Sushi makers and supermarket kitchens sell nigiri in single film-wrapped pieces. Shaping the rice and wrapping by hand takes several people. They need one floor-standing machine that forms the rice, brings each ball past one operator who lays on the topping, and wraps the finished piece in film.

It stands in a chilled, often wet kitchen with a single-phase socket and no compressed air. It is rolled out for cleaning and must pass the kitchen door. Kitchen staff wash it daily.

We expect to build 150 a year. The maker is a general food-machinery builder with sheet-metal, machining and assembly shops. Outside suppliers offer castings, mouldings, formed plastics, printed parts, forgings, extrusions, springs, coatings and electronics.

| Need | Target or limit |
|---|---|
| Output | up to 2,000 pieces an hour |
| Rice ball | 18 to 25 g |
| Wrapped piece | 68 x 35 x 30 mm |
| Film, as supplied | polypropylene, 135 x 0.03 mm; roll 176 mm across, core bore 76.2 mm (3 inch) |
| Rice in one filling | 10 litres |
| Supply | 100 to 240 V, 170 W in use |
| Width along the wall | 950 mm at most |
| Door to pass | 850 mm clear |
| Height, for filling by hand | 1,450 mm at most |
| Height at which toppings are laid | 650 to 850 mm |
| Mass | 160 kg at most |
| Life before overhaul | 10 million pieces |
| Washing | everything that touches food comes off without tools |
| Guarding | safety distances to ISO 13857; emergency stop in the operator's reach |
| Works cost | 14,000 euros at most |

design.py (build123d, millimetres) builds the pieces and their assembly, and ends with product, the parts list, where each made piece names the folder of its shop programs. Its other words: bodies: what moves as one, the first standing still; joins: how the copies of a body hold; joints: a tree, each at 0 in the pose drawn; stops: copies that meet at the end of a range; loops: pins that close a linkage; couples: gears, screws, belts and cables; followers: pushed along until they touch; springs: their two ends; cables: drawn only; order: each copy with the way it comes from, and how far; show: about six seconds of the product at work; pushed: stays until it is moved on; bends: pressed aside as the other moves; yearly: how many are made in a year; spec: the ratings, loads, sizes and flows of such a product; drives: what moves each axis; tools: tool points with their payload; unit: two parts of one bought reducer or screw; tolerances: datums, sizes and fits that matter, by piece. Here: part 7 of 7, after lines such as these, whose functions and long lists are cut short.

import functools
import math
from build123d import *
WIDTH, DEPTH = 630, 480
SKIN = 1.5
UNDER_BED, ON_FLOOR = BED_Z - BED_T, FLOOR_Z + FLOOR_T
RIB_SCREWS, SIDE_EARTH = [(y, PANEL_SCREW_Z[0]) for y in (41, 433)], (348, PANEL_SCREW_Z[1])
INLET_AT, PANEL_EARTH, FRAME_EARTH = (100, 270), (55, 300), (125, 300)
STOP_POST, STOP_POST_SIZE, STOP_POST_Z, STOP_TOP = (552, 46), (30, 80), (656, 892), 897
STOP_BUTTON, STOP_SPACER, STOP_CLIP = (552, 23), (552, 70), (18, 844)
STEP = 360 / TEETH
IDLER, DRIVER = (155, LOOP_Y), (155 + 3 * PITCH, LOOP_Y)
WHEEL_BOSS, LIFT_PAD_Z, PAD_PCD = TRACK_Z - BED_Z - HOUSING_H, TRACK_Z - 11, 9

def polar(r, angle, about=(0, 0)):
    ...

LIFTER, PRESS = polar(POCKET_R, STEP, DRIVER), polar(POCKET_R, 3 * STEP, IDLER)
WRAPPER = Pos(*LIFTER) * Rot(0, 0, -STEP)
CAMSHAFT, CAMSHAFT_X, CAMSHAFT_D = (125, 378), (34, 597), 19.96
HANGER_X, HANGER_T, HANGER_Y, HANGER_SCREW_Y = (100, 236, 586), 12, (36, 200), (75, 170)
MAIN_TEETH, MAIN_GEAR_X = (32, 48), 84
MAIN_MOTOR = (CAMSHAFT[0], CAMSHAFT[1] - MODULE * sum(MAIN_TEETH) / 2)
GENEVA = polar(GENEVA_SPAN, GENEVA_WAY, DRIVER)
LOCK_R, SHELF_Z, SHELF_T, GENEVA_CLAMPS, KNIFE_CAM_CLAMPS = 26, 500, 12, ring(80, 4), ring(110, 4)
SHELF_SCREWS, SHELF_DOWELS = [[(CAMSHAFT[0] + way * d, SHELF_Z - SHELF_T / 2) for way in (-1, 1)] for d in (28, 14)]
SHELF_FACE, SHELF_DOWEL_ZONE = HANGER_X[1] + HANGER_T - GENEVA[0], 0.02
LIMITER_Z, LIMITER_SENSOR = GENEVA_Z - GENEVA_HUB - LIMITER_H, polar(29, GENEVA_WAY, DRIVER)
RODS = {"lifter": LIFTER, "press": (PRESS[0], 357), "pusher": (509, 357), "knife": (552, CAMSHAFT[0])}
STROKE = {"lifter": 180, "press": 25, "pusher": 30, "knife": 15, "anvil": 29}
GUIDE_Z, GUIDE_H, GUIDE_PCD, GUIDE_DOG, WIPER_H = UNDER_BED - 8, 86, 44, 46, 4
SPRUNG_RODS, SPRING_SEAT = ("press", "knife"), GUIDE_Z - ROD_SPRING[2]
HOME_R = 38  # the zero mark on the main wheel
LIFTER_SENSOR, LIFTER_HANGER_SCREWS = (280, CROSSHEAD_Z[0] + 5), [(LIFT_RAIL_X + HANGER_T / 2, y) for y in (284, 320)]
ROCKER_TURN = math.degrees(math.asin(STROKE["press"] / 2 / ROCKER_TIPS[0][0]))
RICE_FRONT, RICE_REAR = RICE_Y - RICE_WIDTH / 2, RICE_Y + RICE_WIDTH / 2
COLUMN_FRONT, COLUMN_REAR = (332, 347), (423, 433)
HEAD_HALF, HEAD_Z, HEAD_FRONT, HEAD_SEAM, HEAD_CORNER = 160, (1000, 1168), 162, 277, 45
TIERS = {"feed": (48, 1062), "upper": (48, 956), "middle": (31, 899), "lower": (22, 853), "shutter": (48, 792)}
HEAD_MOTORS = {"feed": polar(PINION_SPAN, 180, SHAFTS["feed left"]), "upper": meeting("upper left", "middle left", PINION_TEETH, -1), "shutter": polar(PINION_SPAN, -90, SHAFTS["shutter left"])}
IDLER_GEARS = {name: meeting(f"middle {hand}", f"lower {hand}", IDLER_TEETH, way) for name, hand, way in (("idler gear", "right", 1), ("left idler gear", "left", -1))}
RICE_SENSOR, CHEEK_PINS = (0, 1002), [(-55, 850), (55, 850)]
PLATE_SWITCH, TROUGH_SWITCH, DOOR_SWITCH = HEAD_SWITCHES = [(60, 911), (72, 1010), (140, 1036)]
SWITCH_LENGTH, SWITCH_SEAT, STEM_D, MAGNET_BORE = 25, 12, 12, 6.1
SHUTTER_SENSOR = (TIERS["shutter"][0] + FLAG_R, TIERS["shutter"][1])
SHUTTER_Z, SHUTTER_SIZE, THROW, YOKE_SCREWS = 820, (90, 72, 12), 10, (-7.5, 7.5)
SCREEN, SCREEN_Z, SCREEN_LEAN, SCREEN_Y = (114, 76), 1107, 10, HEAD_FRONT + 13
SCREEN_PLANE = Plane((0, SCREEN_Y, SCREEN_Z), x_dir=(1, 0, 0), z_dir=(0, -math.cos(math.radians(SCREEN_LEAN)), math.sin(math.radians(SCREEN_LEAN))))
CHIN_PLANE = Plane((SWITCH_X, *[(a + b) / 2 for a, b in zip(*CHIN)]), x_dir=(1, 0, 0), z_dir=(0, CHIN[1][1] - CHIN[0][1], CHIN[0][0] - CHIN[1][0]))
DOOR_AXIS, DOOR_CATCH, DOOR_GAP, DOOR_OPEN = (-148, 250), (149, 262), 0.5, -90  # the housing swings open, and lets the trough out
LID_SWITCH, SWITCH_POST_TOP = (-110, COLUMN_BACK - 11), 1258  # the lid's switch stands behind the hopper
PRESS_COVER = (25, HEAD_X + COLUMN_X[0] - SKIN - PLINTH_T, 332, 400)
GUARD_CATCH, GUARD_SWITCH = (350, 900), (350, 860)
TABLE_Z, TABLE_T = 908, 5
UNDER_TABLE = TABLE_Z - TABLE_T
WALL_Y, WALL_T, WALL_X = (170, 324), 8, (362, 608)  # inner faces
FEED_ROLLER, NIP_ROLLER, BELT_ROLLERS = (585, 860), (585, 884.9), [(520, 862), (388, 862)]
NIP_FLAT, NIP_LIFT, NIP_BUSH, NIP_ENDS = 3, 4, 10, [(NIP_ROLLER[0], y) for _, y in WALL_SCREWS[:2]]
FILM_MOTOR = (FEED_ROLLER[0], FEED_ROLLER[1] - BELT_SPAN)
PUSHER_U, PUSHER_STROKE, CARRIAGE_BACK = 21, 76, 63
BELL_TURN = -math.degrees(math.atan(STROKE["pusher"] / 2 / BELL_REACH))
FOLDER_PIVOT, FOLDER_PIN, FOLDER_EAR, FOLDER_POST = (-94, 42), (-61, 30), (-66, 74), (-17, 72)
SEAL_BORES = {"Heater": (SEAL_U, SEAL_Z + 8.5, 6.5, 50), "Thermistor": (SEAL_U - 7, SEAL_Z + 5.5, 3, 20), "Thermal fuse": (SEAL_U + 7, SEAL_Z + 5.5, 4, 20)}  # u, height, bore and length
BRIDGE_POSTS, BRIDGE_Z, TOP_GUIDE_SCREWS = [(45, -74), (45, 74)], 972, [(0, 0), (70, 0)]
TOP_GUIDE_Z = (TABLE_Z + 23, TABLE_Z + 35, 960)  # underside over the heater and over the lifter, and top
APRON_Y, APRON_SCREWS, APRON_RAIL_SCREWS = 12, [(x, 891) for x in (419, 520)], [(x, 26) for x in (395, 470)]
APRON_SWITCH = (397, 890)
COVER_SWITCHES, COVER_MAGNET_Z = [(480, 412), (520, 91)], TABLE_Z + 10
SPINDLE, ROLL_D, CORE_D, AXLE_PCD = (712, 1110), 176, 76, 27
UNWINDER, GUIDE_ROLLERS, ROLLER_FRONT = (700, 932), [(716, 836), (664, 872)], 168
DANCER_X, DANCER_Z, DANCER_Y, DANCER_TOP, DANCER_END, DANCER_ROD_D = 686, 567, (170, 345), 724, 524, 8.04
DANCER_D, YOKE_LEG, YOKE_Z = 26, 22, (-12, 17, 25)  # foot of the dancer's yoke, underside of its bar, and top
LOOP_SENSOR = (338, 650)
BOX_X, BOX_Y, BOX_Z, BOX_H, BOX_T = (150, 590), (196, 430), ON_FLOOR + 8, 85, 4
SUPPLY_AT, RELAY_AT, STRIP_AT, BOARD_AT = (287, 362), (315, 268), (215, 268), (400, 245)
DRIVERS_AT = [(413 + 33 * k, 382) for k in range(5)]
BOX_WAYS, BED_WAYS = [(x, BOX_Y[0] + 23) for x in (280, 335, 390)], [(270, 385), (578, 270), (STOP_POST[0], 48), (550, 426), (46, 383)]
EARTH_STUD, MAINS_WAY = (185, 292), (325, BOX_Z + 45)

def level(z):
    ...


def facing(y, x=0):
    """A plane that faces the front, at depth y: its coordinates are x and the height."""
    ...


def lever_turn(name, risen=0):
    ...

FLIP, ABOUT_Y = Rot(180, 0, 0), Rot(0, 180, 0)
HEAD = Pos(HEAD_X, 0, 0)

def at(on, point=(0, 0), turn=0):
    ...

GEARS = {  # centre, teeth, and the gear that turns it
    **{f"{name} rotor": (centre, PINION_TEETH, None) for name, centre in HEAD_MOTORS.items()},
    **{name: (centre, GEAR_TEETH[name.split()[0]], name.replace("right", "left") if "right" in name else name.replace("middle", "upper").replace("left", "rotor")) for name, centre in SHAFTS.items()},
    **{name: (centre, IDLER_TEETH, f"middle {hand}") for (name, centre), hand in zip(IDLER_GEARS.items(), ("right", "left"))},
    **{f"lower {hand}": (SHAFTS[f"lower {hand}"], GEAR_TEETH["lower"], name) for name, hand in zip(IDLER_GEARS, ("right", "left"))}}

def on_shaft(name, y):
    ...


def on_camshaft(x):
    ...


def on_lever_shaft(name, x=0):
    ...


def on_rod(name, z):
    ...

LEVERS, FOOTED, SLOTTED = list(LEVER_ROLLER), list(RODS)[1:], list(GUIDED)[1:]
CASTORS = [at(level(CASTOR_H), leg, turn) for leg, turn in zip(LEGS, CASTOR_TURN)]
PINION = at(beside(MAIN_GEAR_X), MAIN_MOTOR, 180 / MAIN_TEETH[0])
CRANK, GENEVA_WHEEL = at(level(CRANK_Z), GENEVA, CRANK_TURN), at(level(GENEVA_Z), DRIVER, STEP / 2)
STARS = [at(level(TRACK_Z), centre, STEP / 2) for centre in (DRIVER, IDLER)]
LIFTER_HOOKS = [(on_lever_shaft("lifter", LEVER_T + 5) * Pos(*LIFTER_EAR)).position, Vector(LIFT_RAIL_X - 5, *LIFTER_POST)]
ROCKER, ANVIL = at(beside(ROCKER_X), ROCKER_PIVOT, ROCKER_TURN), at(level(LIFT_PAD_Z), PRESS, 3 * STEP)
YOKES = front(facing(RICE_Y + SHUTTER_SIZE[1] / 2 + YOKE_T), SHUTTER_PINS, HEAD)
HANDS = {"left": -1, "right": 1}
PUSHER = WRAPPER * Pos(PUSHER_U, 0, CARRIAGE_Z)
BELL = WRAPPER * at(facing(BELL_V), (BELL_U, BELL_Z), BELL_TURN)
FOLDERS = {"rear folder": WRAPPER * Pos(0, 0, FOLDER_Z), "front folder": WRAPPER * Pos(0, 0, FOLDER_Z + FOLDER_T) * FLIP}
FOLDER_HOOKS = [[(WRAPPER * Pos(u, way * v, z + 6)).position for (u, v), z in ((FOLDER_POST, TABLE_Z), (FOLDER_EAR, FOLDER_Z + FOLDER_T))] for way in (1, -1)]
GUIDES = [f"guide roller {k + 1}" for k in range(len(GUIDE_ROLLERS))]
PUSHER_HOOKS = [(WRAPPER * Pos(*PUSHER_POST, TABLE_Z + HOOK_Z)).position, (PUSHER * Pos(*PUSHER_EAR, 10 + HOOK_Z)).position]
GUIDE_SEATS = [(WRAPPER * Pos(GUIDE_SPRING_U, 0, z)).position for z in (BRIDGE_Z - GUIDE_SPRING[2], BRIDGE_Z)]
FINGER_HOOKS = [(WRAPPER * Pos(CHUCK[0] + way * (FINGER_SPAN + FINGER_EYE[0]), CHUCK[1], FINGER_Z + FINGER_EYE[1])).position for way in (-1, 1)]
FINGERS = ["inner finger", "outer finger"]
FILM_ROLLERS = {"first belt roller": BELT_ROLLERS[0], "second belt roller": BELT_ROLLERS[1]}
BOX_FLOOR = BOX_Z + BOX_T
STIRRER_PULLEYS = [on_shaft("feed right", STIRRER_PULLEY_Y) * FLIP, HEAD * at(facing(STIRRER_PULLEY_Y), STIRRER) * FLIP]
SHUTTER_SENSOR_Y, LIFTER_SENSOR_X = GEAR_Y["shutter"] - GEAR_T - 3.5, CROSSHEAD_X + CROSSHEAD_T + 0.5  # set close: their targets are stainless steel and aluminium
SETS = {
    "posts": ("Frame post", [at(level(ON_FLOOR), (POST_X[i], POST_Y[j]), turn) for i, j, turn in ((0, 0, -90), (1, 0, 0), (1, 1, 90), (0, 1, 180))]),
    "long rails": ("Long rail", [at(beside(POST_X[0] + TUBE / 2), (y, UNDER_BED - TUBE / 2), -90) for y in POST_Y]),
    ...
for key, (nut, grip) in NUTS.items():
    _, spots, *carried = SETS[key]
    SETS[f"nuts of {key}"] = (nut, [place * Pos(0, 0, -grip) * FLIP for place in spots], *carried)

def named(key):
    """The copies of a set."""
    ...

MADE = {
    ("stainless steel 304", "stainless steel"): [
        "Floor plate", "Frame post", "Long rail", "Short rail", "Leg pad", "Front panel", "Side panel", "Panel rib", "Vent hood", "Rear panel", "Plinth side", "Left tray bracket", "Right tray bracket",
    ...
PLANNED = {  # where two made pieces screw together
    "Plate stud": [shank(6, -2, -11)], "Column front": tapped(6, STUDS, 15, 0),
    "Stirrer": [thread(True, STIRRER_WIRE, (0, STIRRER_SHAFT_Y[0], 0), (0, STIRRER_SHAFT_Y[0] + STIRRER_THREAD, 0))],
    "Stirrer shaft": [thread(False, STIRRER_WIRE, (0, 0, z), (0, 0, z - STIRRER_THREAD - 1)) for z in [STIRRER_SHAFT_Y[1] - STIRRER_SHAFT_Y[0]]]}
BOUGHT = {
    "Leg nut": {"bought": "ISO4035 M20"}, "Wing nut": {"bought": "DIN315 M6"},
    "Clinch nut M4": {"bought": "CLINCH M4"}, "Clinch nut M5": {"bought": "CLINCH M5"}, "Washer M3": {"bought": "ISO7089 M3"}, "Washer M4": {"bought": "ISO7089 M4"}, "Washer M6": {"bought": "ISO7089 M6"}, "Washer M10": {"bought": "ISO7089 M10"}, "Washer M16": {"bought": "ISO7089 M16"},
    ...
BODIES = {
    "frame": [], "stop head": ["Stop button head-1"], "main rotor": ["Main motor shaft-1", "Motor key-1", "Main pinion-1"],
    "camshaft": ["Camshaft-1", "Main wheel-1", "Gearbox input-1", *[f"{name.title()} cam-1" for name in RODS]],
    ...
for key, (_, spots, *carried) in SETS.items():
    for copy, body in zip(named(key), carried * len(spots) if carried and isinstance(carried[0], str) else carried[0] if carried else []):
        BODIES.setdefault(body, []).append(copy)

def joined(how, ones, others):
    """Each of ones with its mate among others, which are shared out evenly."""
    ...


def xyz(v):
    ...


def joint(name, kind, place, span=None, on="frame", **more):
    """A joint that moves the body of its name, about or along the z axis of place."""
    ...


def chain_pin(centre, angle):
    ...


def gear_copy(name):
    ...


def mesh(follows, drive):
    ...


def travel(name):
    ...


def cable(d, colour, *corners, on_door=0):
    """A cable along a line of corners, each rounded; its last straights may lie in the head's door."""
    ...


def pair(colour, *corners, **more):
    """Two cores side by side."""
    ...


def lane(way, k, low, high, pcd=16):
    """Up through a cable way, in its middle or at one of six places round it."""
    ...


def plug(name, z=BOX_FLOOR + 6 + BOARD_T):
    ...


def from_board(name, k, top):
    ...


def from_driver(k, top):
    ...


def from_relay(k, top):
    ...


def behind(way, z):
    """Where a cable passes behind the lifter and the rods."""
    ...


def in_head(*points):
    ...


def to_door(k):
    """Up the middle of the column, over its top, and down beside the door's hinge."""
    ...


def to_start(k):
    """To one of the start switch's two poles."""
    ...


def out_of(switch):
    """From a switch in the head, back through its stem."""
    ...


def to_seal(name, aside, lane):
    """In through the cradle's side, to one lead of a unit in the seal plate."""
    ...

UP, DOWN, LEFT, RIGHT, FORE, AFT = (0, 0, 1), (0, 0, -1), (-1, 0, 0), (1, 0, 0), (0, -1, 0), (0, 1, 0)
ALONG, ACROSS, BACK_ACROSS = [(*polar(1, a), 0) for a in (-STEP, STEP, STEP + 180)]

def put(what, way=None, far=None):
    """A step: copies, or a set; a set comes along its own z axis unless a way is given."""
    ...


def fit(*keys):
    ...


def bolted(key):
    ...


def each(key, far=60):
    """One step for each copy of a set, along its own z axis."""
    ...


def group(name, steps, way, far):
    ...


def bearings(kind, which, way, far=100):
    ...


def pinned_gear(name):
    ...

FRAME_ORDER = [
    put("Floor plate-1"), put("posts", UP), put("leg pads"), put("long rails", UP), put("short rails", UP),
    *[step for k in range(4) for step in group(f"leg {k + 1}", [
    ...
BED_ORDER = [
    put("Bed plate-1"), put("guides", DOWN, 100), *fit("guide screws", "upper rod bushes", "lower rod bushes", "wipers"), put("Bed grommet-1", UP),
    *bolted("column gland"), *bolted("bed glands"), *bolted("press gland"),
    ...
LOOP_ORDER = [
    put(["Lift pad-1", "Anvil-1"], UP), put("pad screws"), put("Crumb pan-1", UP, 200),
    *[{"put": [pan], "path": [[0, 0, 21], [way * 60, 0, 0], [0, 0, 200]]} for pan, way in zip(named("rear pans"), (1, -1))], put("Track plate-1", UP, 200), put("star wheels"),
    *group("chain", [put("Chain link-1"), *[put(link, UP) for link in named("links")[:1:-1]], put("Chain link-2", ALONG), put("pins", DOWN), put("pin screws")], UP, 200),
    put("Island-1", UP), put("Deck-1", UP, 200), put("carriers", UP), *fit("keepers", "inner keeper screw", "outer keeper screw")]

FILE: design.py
HEAD_ORDER = [  # tube anvils back the front inner rings through the empty seal bores until the rear plate is on; then the seals go in over a fitting sleeve
    put("Column front-1"), bearings("front", range(10), AFT), put("Rice sensor-1", AFT), put("Switch nut-3", AFT), *fit("stems", "stem nuts", "head switches"), put("roller shafts", AFT, 120), put("shutter shafts", AFT),
    put("tie posts", AFT, 130), put("front tie screws"),
    *group("column rear", [
        put("Column rear-1"), bearings("rear", range(10), FORE), put([*named("gearmotor cases")[:3], *named("gearmotor shafts")[:3]], FORE), put("head motor screws"),
        put("Home sensor-2", FORE), put("Switch nut-4", FORE), put("Stirrer block-1", FORE), *fit("stirrer block washers", "stirrer block screws"), *each("stirrer bushes"), put("Stirrer shaft-1", FORE, 120)], AFT, 130),
    put("rear tie screws"), put("seals", FORE, 110), put("cranks", FORE), put("crank pins", FORE), *each("crank screws"),
    *[step for tier in ("feed", "upper", "lower", "middle") for hand in HANDS for step in pinned_gear(f"{tier} {hand}")], *pinned_gear("shutter left"),
    *group("flagged gear", [put(gear_copy("shutter right")), put("flag screw")], AFT, 60), pinned_gear("shutter right")[1], put("pinions", AFT), *each("pinion screws", 8),
    put(["Feed pulley-1", "Stirrer pulley-1"], AFT), *each("pulley pins", 32), {"put": ["Stirrer belt-1"], "in_place": "threaded"},
    put("idler gears", AFT), put("idler screws"), *fit("studs", "slide blocks"),
    *group("shutters", [put("Shutter frame-1"), put("shutters", UP), put("yokes", AFT), put("yoke screws")], FORE, 120), *group("rear roller plate", [put("Rear roller plate-1"), put("cheek pins")], FORE, 100),
    *[put(f"{tier} rollers", FORE, 100) for tier in list(TIERS)[:4]], put("trough halves", FORE, 100), put("cheeks", FORE, 100),
    *[step for plate, magnet in zip(("Front roller plate", "Trough plate"), named("plate magnets")) for step in group(plate.lower(), [put(f"{plate}-1"), put(magnet, AFT)], FORE, 60)], *fit("trough bushes", "plate bushes", "wing nuts"),
    put("Column cover-1", AFT, 150), *fit("left column cover screws", "right column cover screws"), put("Head cover-1", AFT, 210), *fit("left head cover screws", "right head cover screws"),
    {"put": ["Head floor-1"], "path": [[0, 0, -3.8], [0, 260, 0]]}, *fit("head floor screws", "door posts", "door post screws")]
FEED_ORDER = [
    put("Rear wall-1"), put("rear wall bushes"), bearings("feed", [1], FORE), *group("feed roller", [put("Feed roller-1"), put("Feed sleeve-1", AFT, 160)], FORE, 60),
    put("belt rollers"), put(["Film bed-1", "Film guide-1"], FORE), put("rear bed screws"),
    *[{"put": [belt], "in_place": "threaded"} for belt in (*named("film belts"), "Link belt-1")],
    *group("front wall", [put("Front wall-1"), put("front wall bushes"), bearings("feed", [0], AFT), put(["Stepper case-1", "Stepper shaft-1"], AFT), *fit("stepper washers", "stepper screws"), put("Cover post-1", FORE), put("cover post screw")], FORE, 150),
    put("front bed screws"), put(["Small pulley-1", "Large pulley-1"], FORE, 90), put("pulley screws"), {"put": ["Timing belt-1"], "in_place": "threaded"},
    *group("nip", [put("Nip axle-1"), put("Nip roller-1", FORE, 170), *each("nip bushes"), put("nip pins")], UP, 60), put("nip springs"),
    put("Counter knife-1", UP), *fit("counter screws", "strip pins", "film strips")]
WRAPPER_ORDER = [
    put("Wrapper table-1"), *fit("bridge posts", "bridge post screws", "fixed post", "fixed post screw"), put(["Guard switch-2", "Guard switch-4"], DOWN), put(["Switch nut-5", "Switch nut-8"], DOWN),
    *group("heater", [put("Seal plate-1"), put([f"{name}-1" for name in SEAL_BORES], ACROSS), put("heater screw"), put("Heater cradle-1", DOWN), put("seal screws")], DOWN, 60), put("cradle screws"),
    *group("chuck", [put("Chuck bracket-1"), put("fingers", ACROSS), *bolted("finger pivots"), put("Finger spring-1", DOWN)], DOWN, 60), *fit("chuck washers", "chuck screws"),
    *group("apron rail", [put("Apron rail-1"), put("nuts of apron screws", far=10)], DOWN, 60), put("apron rail screws"), *fit("apron switch", "apron switch nut"),
    *group("chute tray", [put("Chute bar-1"), put("chute pins"), put("Chute tray-1", UP)], DOWN, 60), put("chute bar screws"), *group("film feed", FEED_ORDER, DOWN, 60), put("wall screws"),
    *group("guard angle", [put("Guard angle-1"), put("nuts of side guard screws")], UP, 60), put("angle screws"),
    *group("bell crank", [put("Bell crank-1"), put("Lever hub-4", BACK_ACROSS), put("Bell block-1", BACK_ACROSS), put("Bell screw-1", ACROSS)], DOWN, 80), put("bell block screws"),
    put(["Rail-1", "Carriage-1"], UP), put("rail screws"), put("folders", UP), *fit("folder pivots", "nuts of folder pivots", "ramp pins", "ear pins", "spring posts", "cover pegs"), put("folder springs", UP),
    *group("pusher", [put("Pusher-1"), put("Tucker-1", ALONG), put("tucker screws", far=20)], UP, 60), *group("pusher arm", [put("Pusher arm-1"), *fit("tail post", "tail post screw")], UP, 60),
    put("carriage screws"), put("arm roller"), put("Roller spacer-1", BACK_ACROSS), put("nuts of arm roller"), put("Pusher spring-1", UP)]
STAND_ORDER = [
    put("Film plate-1"), put("Gusset-1", AFT), put("Film axle-1", FORE), put("axle screws"), put("Brake felt-1", FORE, 100),
    *group("film hub", [put("Film hub-1"), bearings("hub", [1], AFT), put("hub spacer", AFT, 100), bearings("hub", [0], AFT)], FORE, 100),
    put(["Gearmotor case-4", "Gearmotor shaft-4"], AFT), put("unwinder screws"), put("Unwind roller-1", FORE), put("Unwind sleeve-1", FORE, 170), put("unwind roller screw"),
    *group("unwinder cover", [put("Unwinder cover-1"), {"put": named("nuts of unwinder cover screws"), "path": [[0, 10, 0], [0, 0, 60]]}], AFT, 100), put("unwinder cover screws"),
    *fit("guide axles", "guide foot screws"), put("guide rollers", FORE, 180), *fit("guide washers", "guide axle screws"),
    *group("dancer", [put("Dancer beam-1"), put("dancer rods", DOWN), *group("yoke", [put("Dancer yoke-1"), put("Dancer-1", DOWN), *each("dancer pins")], DOWN, 80), *fit("dancer washers", "dancer screws")], FORE, 60), put("beam screws"),
    *group("loop sensor", [put("Sensor bracket-1"), put("Loop sensor-1", LEFT), put("loop sensor screws")], RIGHT, 60), put("sensor bracket screws"),
    *group("hood bracket", [put("Hood bracket-1"), *fit("nuts of left hood screws", "nuts of right hood screws")], AFT, 60), put("hood bracket screws"), put("Hood-1", UP, 100), *fit("left hood screws", "right hood screws")]
ORDER = [
    *FRAME_ORDER, {"group": "bed", "steps": BED_ORDER}, {"put": ["@bed"], "path": [[0, 0, 10], [0, 20, 0], [0, 0, 440]]}, put("bed screws"),
    put("Front panel-1", FORE), put("kick screws"), put("Plinth front-1", FORE), put("Plinth side-1", UP), *fit("plinth front screws", "plinth side screws"), *LOOP_ORDER,
    *group("press", [put("Press stem-1"), put("Press mould-1", DOWN), put("mould screw"), put("Press arm-1", UP), put("Arm pin-2", LEFT)], UP, 160), put("Arm pin-1", LEFT),
    *group("stop post", [
        put("Stop post-1"), {"put": named("tray nut"), "path": [[0, 10, 0], [0, 0, -80]]}, put("Stop foot-1", DOWN), put("Stop cap-1", UP), put(["Stop button body-1", "Stop button head-1"], UP), put("stop clip screw")], UP, 60),
    put("stop foot screws"), put("Stop spacer-1", UP),
    *group("knife", [put("Knife carrier-1"), put("Knife-1", LEFT), put("Knife shoe-1", DOWN), *fit("knife screws", "shoe screws")], UP, 110), put("knife carrier screw"), put("Knife plunger-1", RIGHT),
    *group("wrapper", WRAPPER_ORDER, UP, 400), *fit("table screws", "stop spacer screw", "finger pins"), {"put": named("nuts of finger pins"), "path": [xyz(Vector(ACROSS) * 12), xyz(Vector(ALONG) * -480)]},
    *bolted("bell roller"), put("Rear guard-1", UP), put("rear guard screws"), put("Tunnel guard-1", LEFT, 70),
    {"put": named("tunnel washers")[:2], "path": [[0, 0, -60], [0, -300, 0]]}, {"put": named("tunnel washers")[2:], "path": [[0, 0, -30], [0, 300, 0]]}, put("tunnel screws"),
    put("Foot spacer-1", LEFT, 100), {"put": named("tunnel foot screw"), "path": [[0, 0, 27], [-20, 0, 0], [0, 300, 0]]},
    {"group": "head", "steps": HEAD_ORDER}, {"put": ["@head"], "path": [[0, 0, 8], [0, 280, 0]]}, put("column screws"),
    *group("housing", [
        put("Head housing-1"), put("Housing rim-1", UP), put("Hinge block-1", AFT), put("Door lug-1", AFT), put("lug magnet", AFT), put(named("door magnets")[0], UP),
        put(["Touch panel-1", "Touch glass-1"], SCREEN_PLANE.z_dir), put("Start switch-1", CHIN_PLANE.z_dir)], UP, 200),
    *group("head top", [
        put("Head top-1"), put([named(key)[-1] for key in ("door pin", "shut stop", "door magnets")], DOWN), put("Switch post-1", UP), put("Post nut-1", DOWN), put("Guard switch-3", UP)], UP, 60), put("horn screws"),
    *group("press cover", [put("Press cover-1"), put("Guard switch-1", RIGHT), put("Switch nut-1", RIGHT), put("nuts of guard catch")], LEFT, 140), put("press cover screws"), put("Press lid-1", FORE, 90), put("press lid screw"),
    put("guide blocks", UP), *group("bridge", [put("Top guide-1"), put("Guide spring-1", UP), put("Bridge-1", UP), *fit("guide sleeves", "top guide screws")], UP, 80), *fit("block screws", "bridge screws"),
    put("Side guard-1", FORE, 340), put("Guard strip-1", BACK_ACROSS), put("side guard screws"), *group("chute", [put("Chute-1"), put("chute ribs", UP)], UP, 60), *group("apron", [put("Apron-1"), put("apron magnet")], FORE, 60), put("apron screws"),
    put("Nip guard-1", RIGHT), put("nip guard screws"), {"put": ["Rear cover-1"], "path": [[0, 0, 26], [0, 150, 0]]}, put("rear cover screws"),
    *[step for k, (bracket, nut) in enumerate(zip(named("cover brackets"), named("nuts of feed cover screws"))) for step in group(f"cover bracket {k + 1}", [put(bracket), put(nut, LEFT)], RIGHT, 60)],
    put("cover bracket screws"), put("Feed cover-1", RIGHT), put("feed cover screws"), put("Belt cover-1", FORE, 70), *fit("belt cover washer", "belt cover screw"), put("Feed knob-1", FORE), put("knob screw"),
    *[step for k, (hand, out, inward) in enumerate(zip(HANDS, (LEFT, RIGHT), (RIGHT, LEFT))) for step in group(f"{hand} panel", [
        put(f"Side panel-{k + 1}"), put(f"Vent hood-{k + 1}", out), put([f"Panel rib-{k + 1}", f"Earth tag-{k + 4}"], inward), put(f"{hand} rib screws"), *bolted(f"{hand} earth screw")], out, 60)],
    *fit("left panel screws", "right panel screws"),
    *group("film stand", STAND_ORDER, RIGHT, 100), put("stand screws"), *group("wrapper cover", [put("Wrapper cover-1"), put("Guard magnet-2", AFT), put("Guard magnet-3", FORE)], UP, 90),
    {"group": "guard", "steps": [put("Front guard-1"), put(["Guard magnet-1", "Guard handle-1"], LEFT), put("Guard bar-1", FORE), put("guard pins", DOWN), *bolted("guard screws"),
                                 put(["Guard roof-1", "Guard ledge-1"], AFT), put("Low guard-1", FORE, 120), put("Ball tunnel-1", UP)]},
    {"put": ["@guard"], "path": [[0, 0, 7], [0, -88, 0], [0, 0, 8], [0, -320, 0]]}, *fit("guard catch", "low guard screw"),
    {"put": ["Box lid-1"], "path": [[0, 0, 30], [0, 260, 0]]}, {"put": named("lid screws"), "path": [[0, 0, 15], [0, 120, 0]]},  # once every lead is plugged in
    *group("rear panel", [put("Rear panel-1"), put("Mains inlet-1", AFT), *bolted("inlet screws"), put("Earth tag-3", FORE), *bolted("panel earth screw")], AFT, 60), put("rear panel screws"),
    *group("tray", [put("Tray-1"), put(["Left tray bracket-1", "Right tray bracket-1"], DOWN)], FORE, 60), {"put": named("tray screws"), "path": [[0, -30, 0], [0, 0, -200], [0, -300, 0]]},
    put("Hopper-1", UP, 140), put("Funnel-1", UP, 210), {"put": ["Stirrer-1"], "path": [[0, -29.5, 0], [0, 0, 180]]},
    *group("lid", [put("Hopper lid-1"), *group("lug", [put("Lid lug-1"), put("inserts")], AFT, 60), put("lid lug screws", far=12), put("Lid magnet-1", DOWN)], UP, 60),
    put(["Film core-1", "Film roll-1"], FORE, 200), {"put": ["Film web-1"], "in_place": "threaded"}, *group("film cap", [put("Film cap-1"), put("Cap plug-1", AFT), put("cap screws")], FORE, 60), put("Roll knob-1", FORE)]

product = {
    "name": "Nigiri forming and wrapping machine",
    "yearly": 150,
    "pieces": {
        **{name: {"folder": name.lower().replace(" ", "_"), "material": material, "finish": finish, **({"threads": PLANNED[name]} if name in PLANNED else {})}
           for (material, finish), names in MADE.items() for name in names},
        **BOUGHT},
    "bodies": BODIES,
    # Screws and plain nuts on whatever moves, set screws, and the earth screws get a medium thread-locker (food grade above the bed).
    "joins": [
        *joined("weld", "posts", "Floor plate-1"), *joined("weld", "leg pads", "Floor plate-1"), *joined("weld", "leg pads", [f"Frame post-{k}" for k in (1, 2, 4, 3)]),
        *[[rail, f"Frame post-{k}", "weld"] for rail, ends in zip((*named("long rails"), *named("short rails")), ((1, 2), (3, 4), (1, 4), (2, 3))) for k in ends],
        *joined("weld", ["Left tray bracket-1", "Right tray bracket-1"], "Tray-1"), *joined("weld", ["Stop foot-1", "Stop cap-1"], "Stop post-1"),
        *joined("weld", "vent hoods", "side panels"), ["Chute tray-1", "Chute bar-1", "weld"], ["Gusset-1", "Film plate-1", "weld"],
        *[join for nuts, sheet in (("tray nut", "Stop post-1"), ("nuts of guard catch", "Press cover-1"), ("nuts of apron screws", "Apron rail-1"), ("nuts of side guard screws", "Guard angle-1"),
                                   ("nuts of feed cover screws", "cover brackets"), ("nuts of unwinder cover screws", "Unwinder cover-1"),
                                   ("nuts of left hood screws", "Hood bracket-1"), ("nuts of right hood screws", "Hood bracket-1")) for join in joined("press", nuts, sheet)],
        *joined("press", "upper rod bushes", "guides"), *joined("press", "lower rod bushes", "guides"), *joined("press", "wipers", "guides"), *joined("press", "rocker bush", "Rocker-1"),
        *joined("press", "lever hubs", ["Lifter lever-1", *named("long levers"), "Bell crank-1"]),
        *joined("clamp", "lever collars", "Lever shaft-1"), *joined("clamp", "rod collars", ["Press rod-1", "Anvil rod-1", "Anvil rod-1"]), *joined("press", "seat pin", "Knife rod-1"),
        *[join for pins, pieces in (
            ("yoke pin", ("Press rod-1", "Press yoke-1")), ("hanger dowel", ("Gearbox hanger-1",)), ("hanger diamond", ("Gearbox hanger-1",)), ("shelf dowels", ("Gearbox hanger-1", "Geneva shelf-1")), ("lift stops", ("Lifter hanger-1",)),
            ("left unit dowel", ("Motor hanger-1",)), ("left unit diamond", ("Motor hanger-1",)),
            ("right unit dowel", ("End hanger-1",)), ("right unit diamond", ("End hanger-1",))) for piece in pieces for join in joined("press", pins, piece)],
        *joined("glue", "upright outer rings", "housings"), *joined("press", "upright inner rings", ["Crank shaft-1", "Drive shaft-1", "Idler shaft-1"]), *joined("press", "crank dowel", "Crank shaft-1"),
        *[join for how, ones in (("press", "star dowels"), ("rests", "star wheels")) for join in joined(how, ones, ["Drive shaft-1", "Idler shaft-1"])],
        *joined("press", "pins", "links"), *joined("rests", "carriers", "links"), *joined("rests", ["Track plate-1"] * 8, [*named("deck posts"), *named("track posts")]), ["Deck-1", "Track plate-1", "rests"],
        *joined("rests", ["Crumb pan-1", *named("rear pans")], "Bed plate-1"),
        *joined("press", [*named("seals"), *named("front outer rings")], "Column front-1"), *joined("press", "rear outer rings", "Column rear-1"),
        *[join for rings in ("front inner rings", "rear inner rings", "gear pins") for join in joined("press", rings, [*named("roller shafts"), *named("shutter shafts")])],
        *joined("press", "arm pins", ["Press rod-1", "Press stem-1"]), *joined("press", "arm pins", "Press arm-1"),
        *joined("press", "guard pins", "Guard bar-1"), *joined("press", "chute pins", "Chute bar-1"), *joined("press", "strip pins", ["Front wall-1", "Rear wall-1"]),
        *joined("press", "crank pins", "cranks"), *joined("press", "trough bushes", "Trough plate-1"), *joined("press", "plate bushes", "Front roller plate-1"),
        *joined("press", "pulley pins", ["Roller shaft-2", "Stirrer shaft-1"]), *joined("press", "cheek pins", "Rear roller plate-1"), *joined("press", "stirrer bushes", "Stirrer block-1"), *joined("glue", "door magnets", ["Housing rim-1", "Head top-1"]),
        *joined("press", [*named("door pin"), *named("shut stop")], "Head top-1"), ["Hinge block-1", "Housing rim-1", "glue"],
        *joined("glue", ["Housing rim-1", "Hinge block-1", "Door lug-1"], "Head housing-1"), *joined("snap", ["Touch panel-1", "Start switch-1"], "Head housing-1"),
        ["Hopper-1", "Head top-1", "rests"], ["Hopper lid-1", "Hopper-1", "rests"], *joined("rests", ["Funnel-1"] * 2, ["Trough plate-1", "Rear roller plate-1"]),
        ["Wrapper cover-1", "Wrapper table-1", "rests"], ["Chute-1", "Chute tray-1", "rests"], *joined("rests", "film strips", "film belts"), *joined("rests", "film strips", ["Front wall-1", "Rear wall-1"]),
        *joined("glue", "guard magnets", ["Front guard-1", "Wrapper cover-1", "Wrapper cover-1"]), *joined("glue", ["Guard handle-1", "Guard roof-1", "Guard ledge-1", "Low guard-1"], "Front guard-1"), ["Ball tunnel-1", "Low guard-1", "glue"], *joined("glue", "chute ribs", "Chute-1"), ["Lid magnet-1", "Lid lug-1", "press"],
        *joined("press", "plate magnets", ["Front roller plate-1", "Trough plate-1"]), *joined("glue", "lug magnet", "Door lug-1"), *joined("glue", "apron magnet", "Apron-1"), *joined("press", "inserts", "Lid lug-1"),
        *joined("press", "nip bushes", "Nip roller-1"), *joined("press", "nip pins", "Nip axle-1"), *joined("press", "front wall bushes", "Front wall-1"), *joined("press", "rear wall bushes", "Rear wall-1"), *joined("press", "feed outer rings", ["Front wall-1", "Rear wall-1"]),
        *joined("press", [*named("feed inner rings"), "Feed sleeve-1"], "Feed roller-1"), ["Unwind sleeve-1", "Unwind roller-1", "press"],
        *joined("glue", ["Thermistor-1", "Thermal fuse-1"], "Seal plate-1"),  # heat-conducting silicone, good for 250 C
        *joined("press", "hub outer rings", "Film hub-1"), *joined("glue", "hub inner rings", "Film axle-1"), ["Touch glass-1", "Touch panel-1", "glue"], ["Brake felt-1", "Film axle-1", "glue"],
        *joined("press", "guide sleeves", "Bridge-1"), *joined("press", "ramp pins", "folders"), *joined("press", "ear pins", "folders"),
        *joined("press", [*named("spring posts"), *named("cover pegs")], "Wrapper table-1"), *joined("press", "dancer rods", "Dancer beam-1"), *joined("press", "dancer pins", "Dancer-1")],
    "joints": [
        joint("camshaft", "hinge", on_camshaft(GENEVA[0]) * FLIP), joint("main rotor", "hinge", PINION * FLIP), joint("geneva crank", "hinge", CRANK),

        joint("drive wheel", "hinge", STARS[0], (0, STEP)), joint("idler", "hinge", STARS[1], (0, STEP)),
        joint("rear run", "hinge", chain_pin(DRIVER, 90 - STEP / 2), (-STEP, 0), "drive wheel"), joint("front run", "hinge", chain_pin(IDLER, 270 - STEP / 2), (-STEP, 0), "idler"),
        *[joint(f"{name} lever", "hinge", on_lever_shaft(name), [lever_turn(name, end) - lever_turn(name) for end in travel(name)]) for name in LEVERS],
        *[joint(f"{name} rod", "slide", on_rod(name, GUIDE_Z), travel(name)) for name in RODS],
        joint("rocker", "hinge", ROCKER, (-2 * ROCKER_TURN, 0)), joint("anvil rod", "slide", on_rod("anvil", GUIDE_Z), (0, STROKE["anvil"])),
        joint("bell crank", "hinge", BELL, (0, -2 * BELL_TURN)), joint("pusher", "slide", PUSHER * Rot(0, 90, 0), (-PUSHER_STROKE, 0)),
        *[joint(name, "hinge", place * Pos(*FOLDER_PIVOT), (0, 14)) for name, place in FOLDERS.items()],
        *[joint(name, "hinge", place, (-10.8, 0)) for name, place in zip(FINGERS, SETS["fingers"][1])],
        *[joint(name, "hinge", on_shaft(name, COLUMN_REAR[0]) * FLIP) for name in GEARS],
        joint("stirrer", "hinge", STIRRER_PULLEYS[1]), joint("head door", "hinge", HEAD * at(level(HEAD_Z[0]), DOOR_AXIS), (DOOR_OPEN, 0), holds_by="hand"),
        *[joint(f"{hand} shutter", "slide", yoke * Rot(0, -90 * way, 0), (0, 2 * THROW)) for (hand, way), yoke in zip(HANDS.items(), YOKES)],
        *[joint(f"{hand} block", "slide", Pos(block.position), [round(TIERS["shutter"][1] + way * THROW - block.position.Z, 2) for way in (-1, 1)], on=f"{hand} shutter")
          for hand, block in zip(HANDS, SETS["slide blocks"][1])],
        *[joint(name, "hinge", at(facing(LIFTER[1]), centre)) for name, centre in {
            "film rotor": FILM_MOTOR, "feed roller": FEED_ROLLER, **FILM_ROLLERS, "unwinder": UNWINDER, **dict(zip(GUIDES, GUIDE_ROLLERS))}.items()],
        joint("nip axle", "slide", Pos(*NIP_ENDS[0], NIP_ROLLER[1]), (0, NIP_LIFT)), joint("nip roller", "hinge", at(facing(LIFTER[1]), NIP_ROLLER), on="nip axle"),
        joint("roll", "hinge", at(facing(LIFTER[1]), SPINDLE), holds_by=["Brake felt-1", "Film hub-1"]),
        joint("dancer", "slide", Pos(DANCER_X, DANCER_Y[0], DANCER_Z), (DANCER_END - YOKE_Z[0] - DANCER_Z, DANCER_TOP - YOKE_Z[2] - DANCER_Z), holds_by="load"),
        joint("dancer roller", "hinge", at(facing(LIFTER[1]), (DANCER_X, DANCER_Z)), on="dancer"),
        joint("top guide", "slide", WRAPPER * Pos(*TOP_GUIDE_SCREWS[0], BRIDGE_Z), (0, BRIDGE_Z - TOP_GUIDE_Z[2])),
        joint("stop head", "slide", Pos(*STOP_BUTTON, STOP_TOP), (-4, 0), holds_by=["Stop button head-1", "Stop button body-1"]),
        *[joint(f"castor {k + 1}", "hinge", place) for k, place in enumerate(CASTORS)],
        *[joint(f"wheel {k + 1}", "hinge", place, on=f"castor {k + 1}") for k, place in enumerate(SETS["castor wheels"][1])]],
    "stops": [{"joint": "nip axle", "at": NIP_LIFT, "between": [named("nip pins")[0], "Wrapper table-1"]}, {"joint": "head door", "at": DOOR_OPEN, "between": ["Hinge block-1", "Door post-2"]}],
    "loops": [
        {"between": [f"{hand} block", f"shutter {hand}"], "at": xyz(block.position), "axis": list(FORE)} for hand, block in zip(HANDS, SETS["slide blocks"][1])],
    "couples": [
        {"follows": "main rotor", "drive": "camshaft", "ratio": -MAIN_TEETH[1] / MAIN_TEETH[0], "between": ["Main pinion-1", "Main wheel-1"]},
        {"follows": "geneva crank", "drive": "camshaft", "ratio": -1, "between": ["Gearbox output-1", "Gearbox input-1"], "unit": True},
        # The next three are no gears: the chain's pins pull the idler round, and keep its straight runs parallel
        {"follows": "idler", "drive": "drive wheel", "ratio": 1, "between": ["Star wheel-2", "Chain pin-7"]},
        {"follows": "rear run", "drive": "idler", "ratio": -1, "between": ["Chain pin-7", "Chain link-8"]},
        {"follows": "front run", "drive": "drive wheel", "ratio": -1, "between": ["Chain pin-14", "Chain link-1"]},
        *[mesh(f"{tier} rotor", f"{tier} left") for tier in HEAD_MOTORS], mesh("middle left", "upper rotor"),
        *[mesh(name, GEARS[name][2]) for name in ("feed right", "upper right", "middle right", *IDLER_GEARS, "lower right", "lower left", "shutter right")],
        {"follows": "stirrer", "drive": "feed right", "between": ["Stirrer pulley-1", "Feed pulley-1"], "belt": "Stirrer belt-1"},
        {"follows": "film rotor", "drive": "feed roller", "between": ["Small pulley-1", "Large pulley-1"], "belt": "Timing belt-1"},
        {"follows": "nip roller", "drive": "feed roller", "between": ["Nip roller-1", "Feed sleeve-1"], "friction": True},
        {"follows": "first belt roller", "drive": "feed roller", "between": ["Belt roller-1", "Feed roller-1"], "belt": "Link belt-1"},
        {"follows": "second belt roller", "drive": "first belt roller", "between": ["Belt roller-2", "Belt roller-1"], "belt": "Film belt-1"}],
    "followers": [
        {"joint": "drive wheel", "between": ["Geneva wheel-1", *named("geneva roller")], "pushed": True},
        *[{"joint": f"{name} lever", "between": [roller, f"{name.title()} cam-1"], "toward": -1} for name, roller in zip(LEVERS, named("lever rollers"))],
        *[{"joint": f"{name} rod", "between": [roller, under], "toward": -1}
          for name, roller, under in zip(RODS, (*named("lift roller"), *named("rod rollers")), ("Lifter lever-1", *named("long levers"), "Knife cam-1"))],
        {"joint": "rocker", "between": ["Rocker-1", "Press yoke-1"], "toward": 1}, {"joint": "anvil rod", "between": [named("rod collars")[1], "Rocker-1"], "toward": -1},
        {"joint": "bell crank", "between": ["Bell crank-1", *named("bell roller")], "toward": -1}, {"joint": "pusher", "between": [*named("arm roller"), "Bell crank-1"], "toward": 1},
        *[{"joint": name, "between": [finger, pin], "toward": -1} for name, finger, pin in zip(FINGERS, named("fingers"), named("finger pins"))],
        *[{"joint": name, "between": [pin, "Pusher-1"], "toward": -1} for name, pin in zip(FOLDERS, named("ramp pins"))]],
    "springs": [
        *[{"copy": spring, "from": [f"{name} rod", [*RODS[name], SPRING_SEAT]], "to": ["frame", [*RODS[name], GUIDE_Z]]} for spring, name in zip(named("rod springs"), SPRUNG_RODS)],
        *[{"copy": spring, "from": ["nip axle", [*end, NIP_ROLLER[1] + NIP_FLAT]], "to": ["frame", [*end, UNDER_TABLE]]} for spring, end in zip(named("nip springs"), NIP_ENDS)],
        *[{"copy": spring, "from": ["frame", xyz(post)], "to": [name, xyz(ear)]} for spring, name, (post, ear) in zip(named("folder springs"), FOLDERS, FOLDER_HOOKS)],
        *[{"copy": spring, "from": [a, xyz(hooks[0])], "to": [b, xyz(hooks[1])]} for spring, (a, b), hooks in (
            ("Lifter spring-1", ("lifter lever", "frame"), LIFTER_HOOKS), ("Pusher spring-1", ("frame", "pusher"), PUSHER_HOOKS), ("Finger spring-1", FINGERS, FINGER_HOOKS),
            ("Guide spring-1", ("top guide", "frame"), GUIDE_SEATS))]],
    "bends": [["Film web-1", "Dancer-1"]],
    "drives": [
        {"joint": "camshaft", "by": ["Main motor case-1", "Main motor shaft-1"], "rated": 12.5, "peak": 18.5, "speed": 200, "brake": True},  # the brake holds 15 N m; springs and weights put 7 on the shaft
        *[{"joint": f"{tier} left", "by": [f"Gearmotor case-{k + 1}", f"Gearmotor shaft-{k + 1}"], "rated": 4.3, "peak": 6.4, "speed": 354} for k, tier in enumerate(HEAD_MOTORS)],
        {"joint": "feed roller", "by": ["Stepper case-1", "Stepper shaft-1"], "rated": 0.5, "peak": 1.1, "speed": 1150},
        {"joint": "unwinder", "by": ["Gearmotor case-4", "Gearmotor shaft-4"], "rated": 1.6, "peak": 2.4, "speed": 1000}],
    "tools": [{"on": "Lift pad-1", "at": [*LIFTER, LIFT_PAD_Z + 8], "payload_kg": 0.05}],
    # Mains, 100 to 240 V, 5.4 A at most: fused and switched inlet to the power supply; earth to tags of their own on the three panels, the box and the frame, and to the supply.
    # 24 V, 18.8 A: power supply to the terminal strip, and from there to the board's logic (5 V, 0.1 A, made on the board), sensors and touch panel (0.3 A).
    # 24 V switched, 12.7 A at rated load and 18.4 A with all at their limits: strip to the safety relay. The stop button opens it, and so does each of eight switches in series: front guard,
    # wrapper cover (two, the apron's looped from the front one), and in one loop up the column front roller plate, trough plate, head door and hopper lid.
    # It stays open until the start switch is pressed anew. Its contacts feed drivers 1 and 2 with the brake (7.6 A), drivers 3 to 5 (7.2 A), and the board's stepper and heater (3.6 A).
    # Drivers 1 to 5: camshaft (limit 5 A), rice feed, rollers, shutters, unwinder (2.4 A each); one cable each for phases and Hall sensors, one from the board for speed, pulses, enable and direction.
    # Driver 1 lifts the camshaft's holding brake (0.2 A, red pair) while it is enabled; the brake closes by its springs when the relay opens or the mains fail.
    # Board: stepper, heater (2.5 A, through the thermal fuse), thermistor, touch panel, start switch and six sensors, each on its own plug.
    # It holds the seal plate at 150 C on standby as well, and starts no cycle below 145 C.
    # It takes the enable away when the switched 24 V fall, when the torque limiter lets go, and when the lifter is not down at the end of a cycle; only the start switch gives it back.
    "cables": [
        *[cable(2.6, colour, (INLET_AT[0] + 6 * k, DEPTH - 28, INLET_AT[1]), (INLET_AT[0] + 6 * k, MAINS_WAY[0] + 3 * k, INLET_AT[1]), (BOX_X[0] - 20, MAINS_WAY[0] + 3 * k, MAINS_WAY[1]), (x, MAINS_WAY[0] + 3 * k, MAINS_WAY[1]), *rest)
          for k, colour, x, rest in ((-1, "green", 168, [(*EARTH_STUD, 245), (EARTH_STUD[0], EARTH_STUD[1] - 4, BOX_FLOOR + 0.8)]), (0, "blue", 186, [(186, MAINS_WAY[0], BOX_FLOOR + 14)]), (1, "brown", 172, [(186, 336, 250), (186, 336, BOX_FLOOR + 14)]))],
        cable(2.6, "green", (EARTH_STUD[0], EARTH_STUD[1] + 4, BOX_FLOOR + 0.8), (EARTH_STUD[0], EARTH_STUD[1] + 4, 248), (186, 316, 248), (186, 316, BOX_FLOOR + 14)),
        cable(2.6, "green", (INLET_AT[0] - 6, DEPTH - 28, INLET_AT[1] + 4), (INLET_AT[0] - 6, 436, INLET_AT[1] + 4), (PANEL_EARTH[0], 436, 280), (PANEL_EARTH[0], 472, 280), (PANEL_EARTH[0], DEPTH - SKIN - 1.4, PANEL_EARTH[1] - 4.5)),
        cable(2.6, "green", (EARTH_STUD[0] - 4, EARTH_STUD[1], BOX_FLOOR + 0.8), (166, EARTH_STUD[1], 232), (166, MAINS_WAY[0], MAINS_WAY[1] - 3), (FRAME_EARTH[0], MAINS_WAY[0], MAINS_WAY[1] - 3), (FRAME_EARTH[0], FRAME_EARTH[1] + 4.5, ON_FLOOR + 0.8)),
        cable(6, "black", (186, 390, BOX_FLOOR + 14), (186, 390, 272), (200, STRIP_AT[1], 272), (200, STRIP_AT[1], BOX_FLOOR + 16)),
        cable(6, "black", (230, STRIP_AT[1], BOX_FLOOR + 16), (230, STRIP_AT[1], 260), (RELAY_AT[0] - 40, RELAY_AT[1], 260)),
        cable(4, "black", (215, STRIP_AT[1], BOX_FLOOR + 16), (215, STRIP_AT[1], 282), plug("supply", 282), plug("supply")),
        cable(5, "black", (RELAY_AT[0] + 40, RELAY_AT[1], 250), (385, RELAY_AT[1], 250), plug("switched", 250), plug("switched")),
        cable(5, "black", (RELAY_AT[0] + 35, RELAY_AT[1] + 12, 262), (RELAY_AT[0] + 35, 370, 262), (DRIVERS_AT[0][0] - 15, 370, 262)),
        cable(5, "black", (RELAY_AT[0] + 40, RELAY_AT[1], 260), (DRIVERS_AT[2][0] - 8, RELAY_AT[1], 268), (DRIVERS_AT[2][0] - 8, DRIVERS_AT[2][1] - 36, 268)),
        *[cable(4, "black", (x + 5, y + 20, BOX_FLOOR + 60), (x + 5, y + 20, 290), (x + 29, y + 20, 290), (x + 29, y + 20, BOX_FLOOR + 60)) for x, y in (DRIVERS_AT[0], *DRIVERS_AT[2:4])],
        *[cable(3, "grey", plug(f"driver {k + 1}"), plug(f"driver {k + 1}", 238), (x, y - 36, 238)) for k, (x, y) in enumerate(DRIVERS_AT)],
        cable(5, "black", *from_driver(0, 355), (200, BOX_WAYS[1][1] - 10, 355), (200, *polar(75, 45, MAIN_MOTOR)), (200, *polar(44, 45, MAIN_MOTOR))),
        *pair("red", *from_driver(0, 0)[:3], *lane(BOX_WAYS[1], 6, 256, 348), (228, BOX_WAYS[1][1] - 14, 348), (228, *polar(65, 45, MAIN_MOTOR)), (228, *polar(30, 45, MAIN_MOTOR))),
        cable(5, "black", *from_driver(1, 380), *lane(BED_WAYS[0], 2, 590, 690), *in_head((-6, 365, 740), (-6, 365, 1030), (-70, 365, 1030), (-88, 365, 1047))),
        cable(5, "black", *from_driver(2, 370), *lane(BED_WAYS[0], 3, 590, 680), *in_head((-6, 377, 730), (-6, 377, 828), (HEAD_MOTORS["upper"][0], 370, 828), (HEAD_MOTORS["upper"][0], 370, HEAD_MOTORS["upper"][1] - 29))),
        cable(5, "black", *from_driver(3, 360), *lane(BED_WAYS[0], 4, 590, 678), *in_head((-48, 362, 675), (-48, 362, HEAD_MOTORS["shutter"][1] - 29))),
        cable(5, "black", *from_driver(4, 390), behind(BOX_WAYS[1], 390), *lane(BED_WAYS[3], 3, 420, 725, 6), (UNWINDER[0], 440, 770), (UNWINDER[0], 440, UNWINDER[1] - 29)),
        cable(4, "grey", *from_board("loop", 5, 400), behind(BOX_WAYS[2], 400), *lane(BED_WAYS[3], 6, 430, 728, 6), (625, 426, 728), (640, 396, 685), (715, 396, 655), (715, 370, 655), (715, 364, 688), (733, 338, 688), (733, 338, LOOP_SENSOR[1] + 20)),
        cable(4, "grey", *from_board("screen", 3, 385), behind(BOX_WAYS[2], 385), *lane(BED_WAYS[0], 1, 590, 720), *to_door(0), *in_head((-120, 214, 1056), (-30, 219, SCREEN_Z - 4), (-30, SCREEN_Y + 24, SCREEN_Z - 4)), on_door=3),
        *pair("grey", *from_board("start", 4, 378), behind(BOX_WAYS[2], 378), *lane(BED_WAYS[0], 6, 590, 715), *to_door(1), *to_start(1), on_door=2),
        *pair("yellow", *from_relay(5, 430), *lane(BED_WAYS[0], 5.5, 590, 705, 22), *to_door(2), *to_start(2), on_door=2),
        cable(3, "grey", *from_board("rice", 2, 392), behind(BOX_WAYS[2], 392), *lane(BED_WAYS[0], 0, 590, 710), *in_head((5, 384, 760), (5, 384, RICE_SENSOR[1]), (0, RICE_REAR + 51.2, RICE_SENSOR[1]))),
        cable(3, "grey", *from_board("shutter", 2.5, 398), behind(BOX_WAYS[2], 398), *lane(BED_WAYS[0], 5, 590, 730), *in_head((SHUTTER_SENSOR[0], 366, SHUTTER_SENSOR[1]), (SHUTTER_SENSOR[0], SHUTTER_SENSOR_Y - 40, SHUTTER_SENSOR[1]))),
        cable(3, "grey", *from_board("home", 0, 345), behind(BOX_WAYS[2], 345), (190, 400, 345), (190, CAMSHAFT[0], CAMSHAFT[1] + HOME_R), (HANGER_X[0] + 39, CAMSHAFT[0], CAMSHAFT[1] + HOME_R)),
        cable(3, "grey", *from_board("limiter", 3.5, 352), behind(BOX_WAYS[2], 352), behind(LIMITER_SENSOR, 352), (*LIMITER_SENSOR, 445), (*LIMITER_SENSOR, LIMITER_Z - 70)),
        cable(3, "grey", *from_board("lifter", 4.5, 372), behind(BOX_WAYS[2], 372), (555, 400, 372), (555, LIFTER_SENSOR[0], 372), (555, *LIFTER_SENSOR), (LIFTER_SENSOR_X + 40, *LIFTER_SENSOR)),
        cable(4, "black", *from_board("stepper", 6, 440), behind(BOX_WAYS[2], 440), behind(BED_WAYS[1], 440), *lane(BED_WAYS[1], 0, 560, 740), (FILM_MOTOR[0], 245, FILM_MOTOR[1]), (FILM_MOTOR[0], WALL_Y[0] + 48, FILM_MOTOR[1])),
        *[cable(2, "white", *from_board(name, 1, 450 + 8 * k), behind(BOX_WAYS[2], 450 + 8 * k), behind(BED_WAYS[1], 450 + 8 * k), *lane(BED_WAYS[1], 4 + k, 560, 735, 11),
                (590, 235, 750), (566, 153 - 3 * k, 750), (566, 153 - 3 * k, 848), (554, 153 - 3 * k, 892), *to_seal(*end))
          for k, (name, end) in enumerate((("heater", ("Thermal fuse", 1, 8)), ("heater", ("Heater", -1.5, 11)), ("thermistor", ("Thermistor", 0, 14))))],
        cable(1.6, "white", *to_seal("Thermal fuse", -1, 6)[:0:-1], *to_seal("Heater", 1.5, 6)[1:]),
        cable(4, "yellow", *from_relay(1, 360), behind(BOX_WAYS[0], 360), (578, 400, 360), (578, 215, 500), (578, 92, 500), (570, 70, 560), *lane(BED_WAYS[2], 0, 600, 820), (*STOP_BUTTON, 845), (*STOP_BUTTON, STOP_TOP - 30)),
        *pair("yellow", *from_relay(2, 400), behind(BOX_WAYS[0], 400), *lane(BED_WAYS[4], 0, 400, 830), (66, 375, 845), (66, *GUARD_SWITCH), (PRESS_COVER[0] + 25, *GUARD_SWITCH)),
        *[core for k, (switch, way) in enumerate(zip(COVER_SWITCHES, ([(580, 335, 770), (566, 364, 770), (510, 415, 770)], [(566, 240, 742), (566, 143, 742), (566, 143, 875)])))
          for core in pair("yellow", *from_relay(3 + k, 410 + 6 * k), behind(BOX_WAYS[0], 410 + 6 * k), behind(BED_WAYS[1], 410 + 6 * k), *lane(BED_WAYS[1], 1.4 + 1.3 * k, 590, 720, 11),
                           *way, (*switch, way[-1][2]), (*switch, TABLE_Z - 11))],
        *pair("yellow", *from_relay(0, 420), *lane(BED_WAYS[0], 1.5, 590, 700, 22), *in_head((0, 412, 765), (0, 412, 925), (PLATE_SWITCH[0], 400, 925)), *out_of(PLATE_SWITCH)[::-1]),
        *pair("yellow", *out_of(PLATE_SWITCH), *in_head((TROUGH_SWITCH[0], 380, 940), (TROUGH_SWITCH[0], 380, 990)), *out_of(TROUGH_SWITCH)[::-1]),
        *pair("yellow", *out_of(TROUGH_SWITCH), *out_of(DOOR_SWITCH)[::-1]),
        *pair("yellow", *out_of(DOOR_SWITCH), *in_head((110, 382, 1110), (-28, 382, 1110), (-28, 412, 1128), (*LID_SWITCH, 1130), (*LID_SWITCH, SWITCH_POST_TOP - SWITCH_SEAT))),
        *pair("yellow", (*COVER_SWITCHES[1], TABLE_Z - 11), (*COVER_SWITCHES[1], 884), (COVER_SWITCHES[1][0], 44, 884), (420, 44, 884), (APRON_SWITCH[0] + 6, 56, APRON_SWITCH[1]),
              (APRON_SWITCH[0], 50, APRON_SWITCH[1]), (APRON_SWITCH[0], APRON_Y + SWITCH_LENGTH, APRON_SWITCH[1])),
        *[cable(2.6, "green", (x, SIDE_EARTH[0], SIDE_EARTH[1] - 4.5), (inside, SIDE_EARTH[0], 470), (inside, SIDE_EARTH[0], 222), (inside, y, 222), (FRAME_EARTH[0] + aside, y, 222), (FRAME_EARTH[0] + aside, FRAME_EARTH[1] - 4, ON_FLOOR + 0.8))
          for x, inside, y, aside in ((SKIN + 1.4, 30, 250, -2), (WIDTH - SKIN - 1.4, WIDTH - 30, 180, 2))]],
    # The shelf's two round dowels keep the Geneva crank upright: their seats are held close in both pieces.
    "tolerances": {
        piece: {"general": "ISO 2768-mK", "datums": [face, *seats], "features": [{"at": seat, "size": "H7", "position": SHELF_DOWEL_ZONE} for seat in seats]} for piece, face, seats in (
            ("Gearbox hanger", [CAMSHAFT[0], SHELF_Z - SHELF_T / 2, HANGER_T], [[y, z, HANGER_T / 2] for y, z in SHELF_DOWELS]),
            ("Geneva shelf", xyz((SHELF_FACE, 0, SHELF_T / 2)), [xyz((SHELF_FACE + 4, y - CAMSHAFT[0], SHELF_T / 2)) for y, _ in SHELF_DOWELS]))},
    "order": ORDER,
    "show": [
        {"move": {"feed left": 60, "upper left": 120, "unwinder": 360, "roll": -90}, "seconds": 0.8},
        {"move": {"camshaft": 140, "shutter left": 0, "feed left": 120, "upper left": 240, "feed roller": 630, "dancer": 40}, "seconds": 1.8, "steady": True},
        {"move": {"camshaft": 360, "shutter left": 360, "unwinder": 760, "roll": -200, "dancer": 0}, "seconds": 3.4, "steady": True}],
    "spec": {"size": [830, 755, 1290], "grams": 143000, "volts": 230, "watts": 170, "hot": {"Heater-1": 150}}}
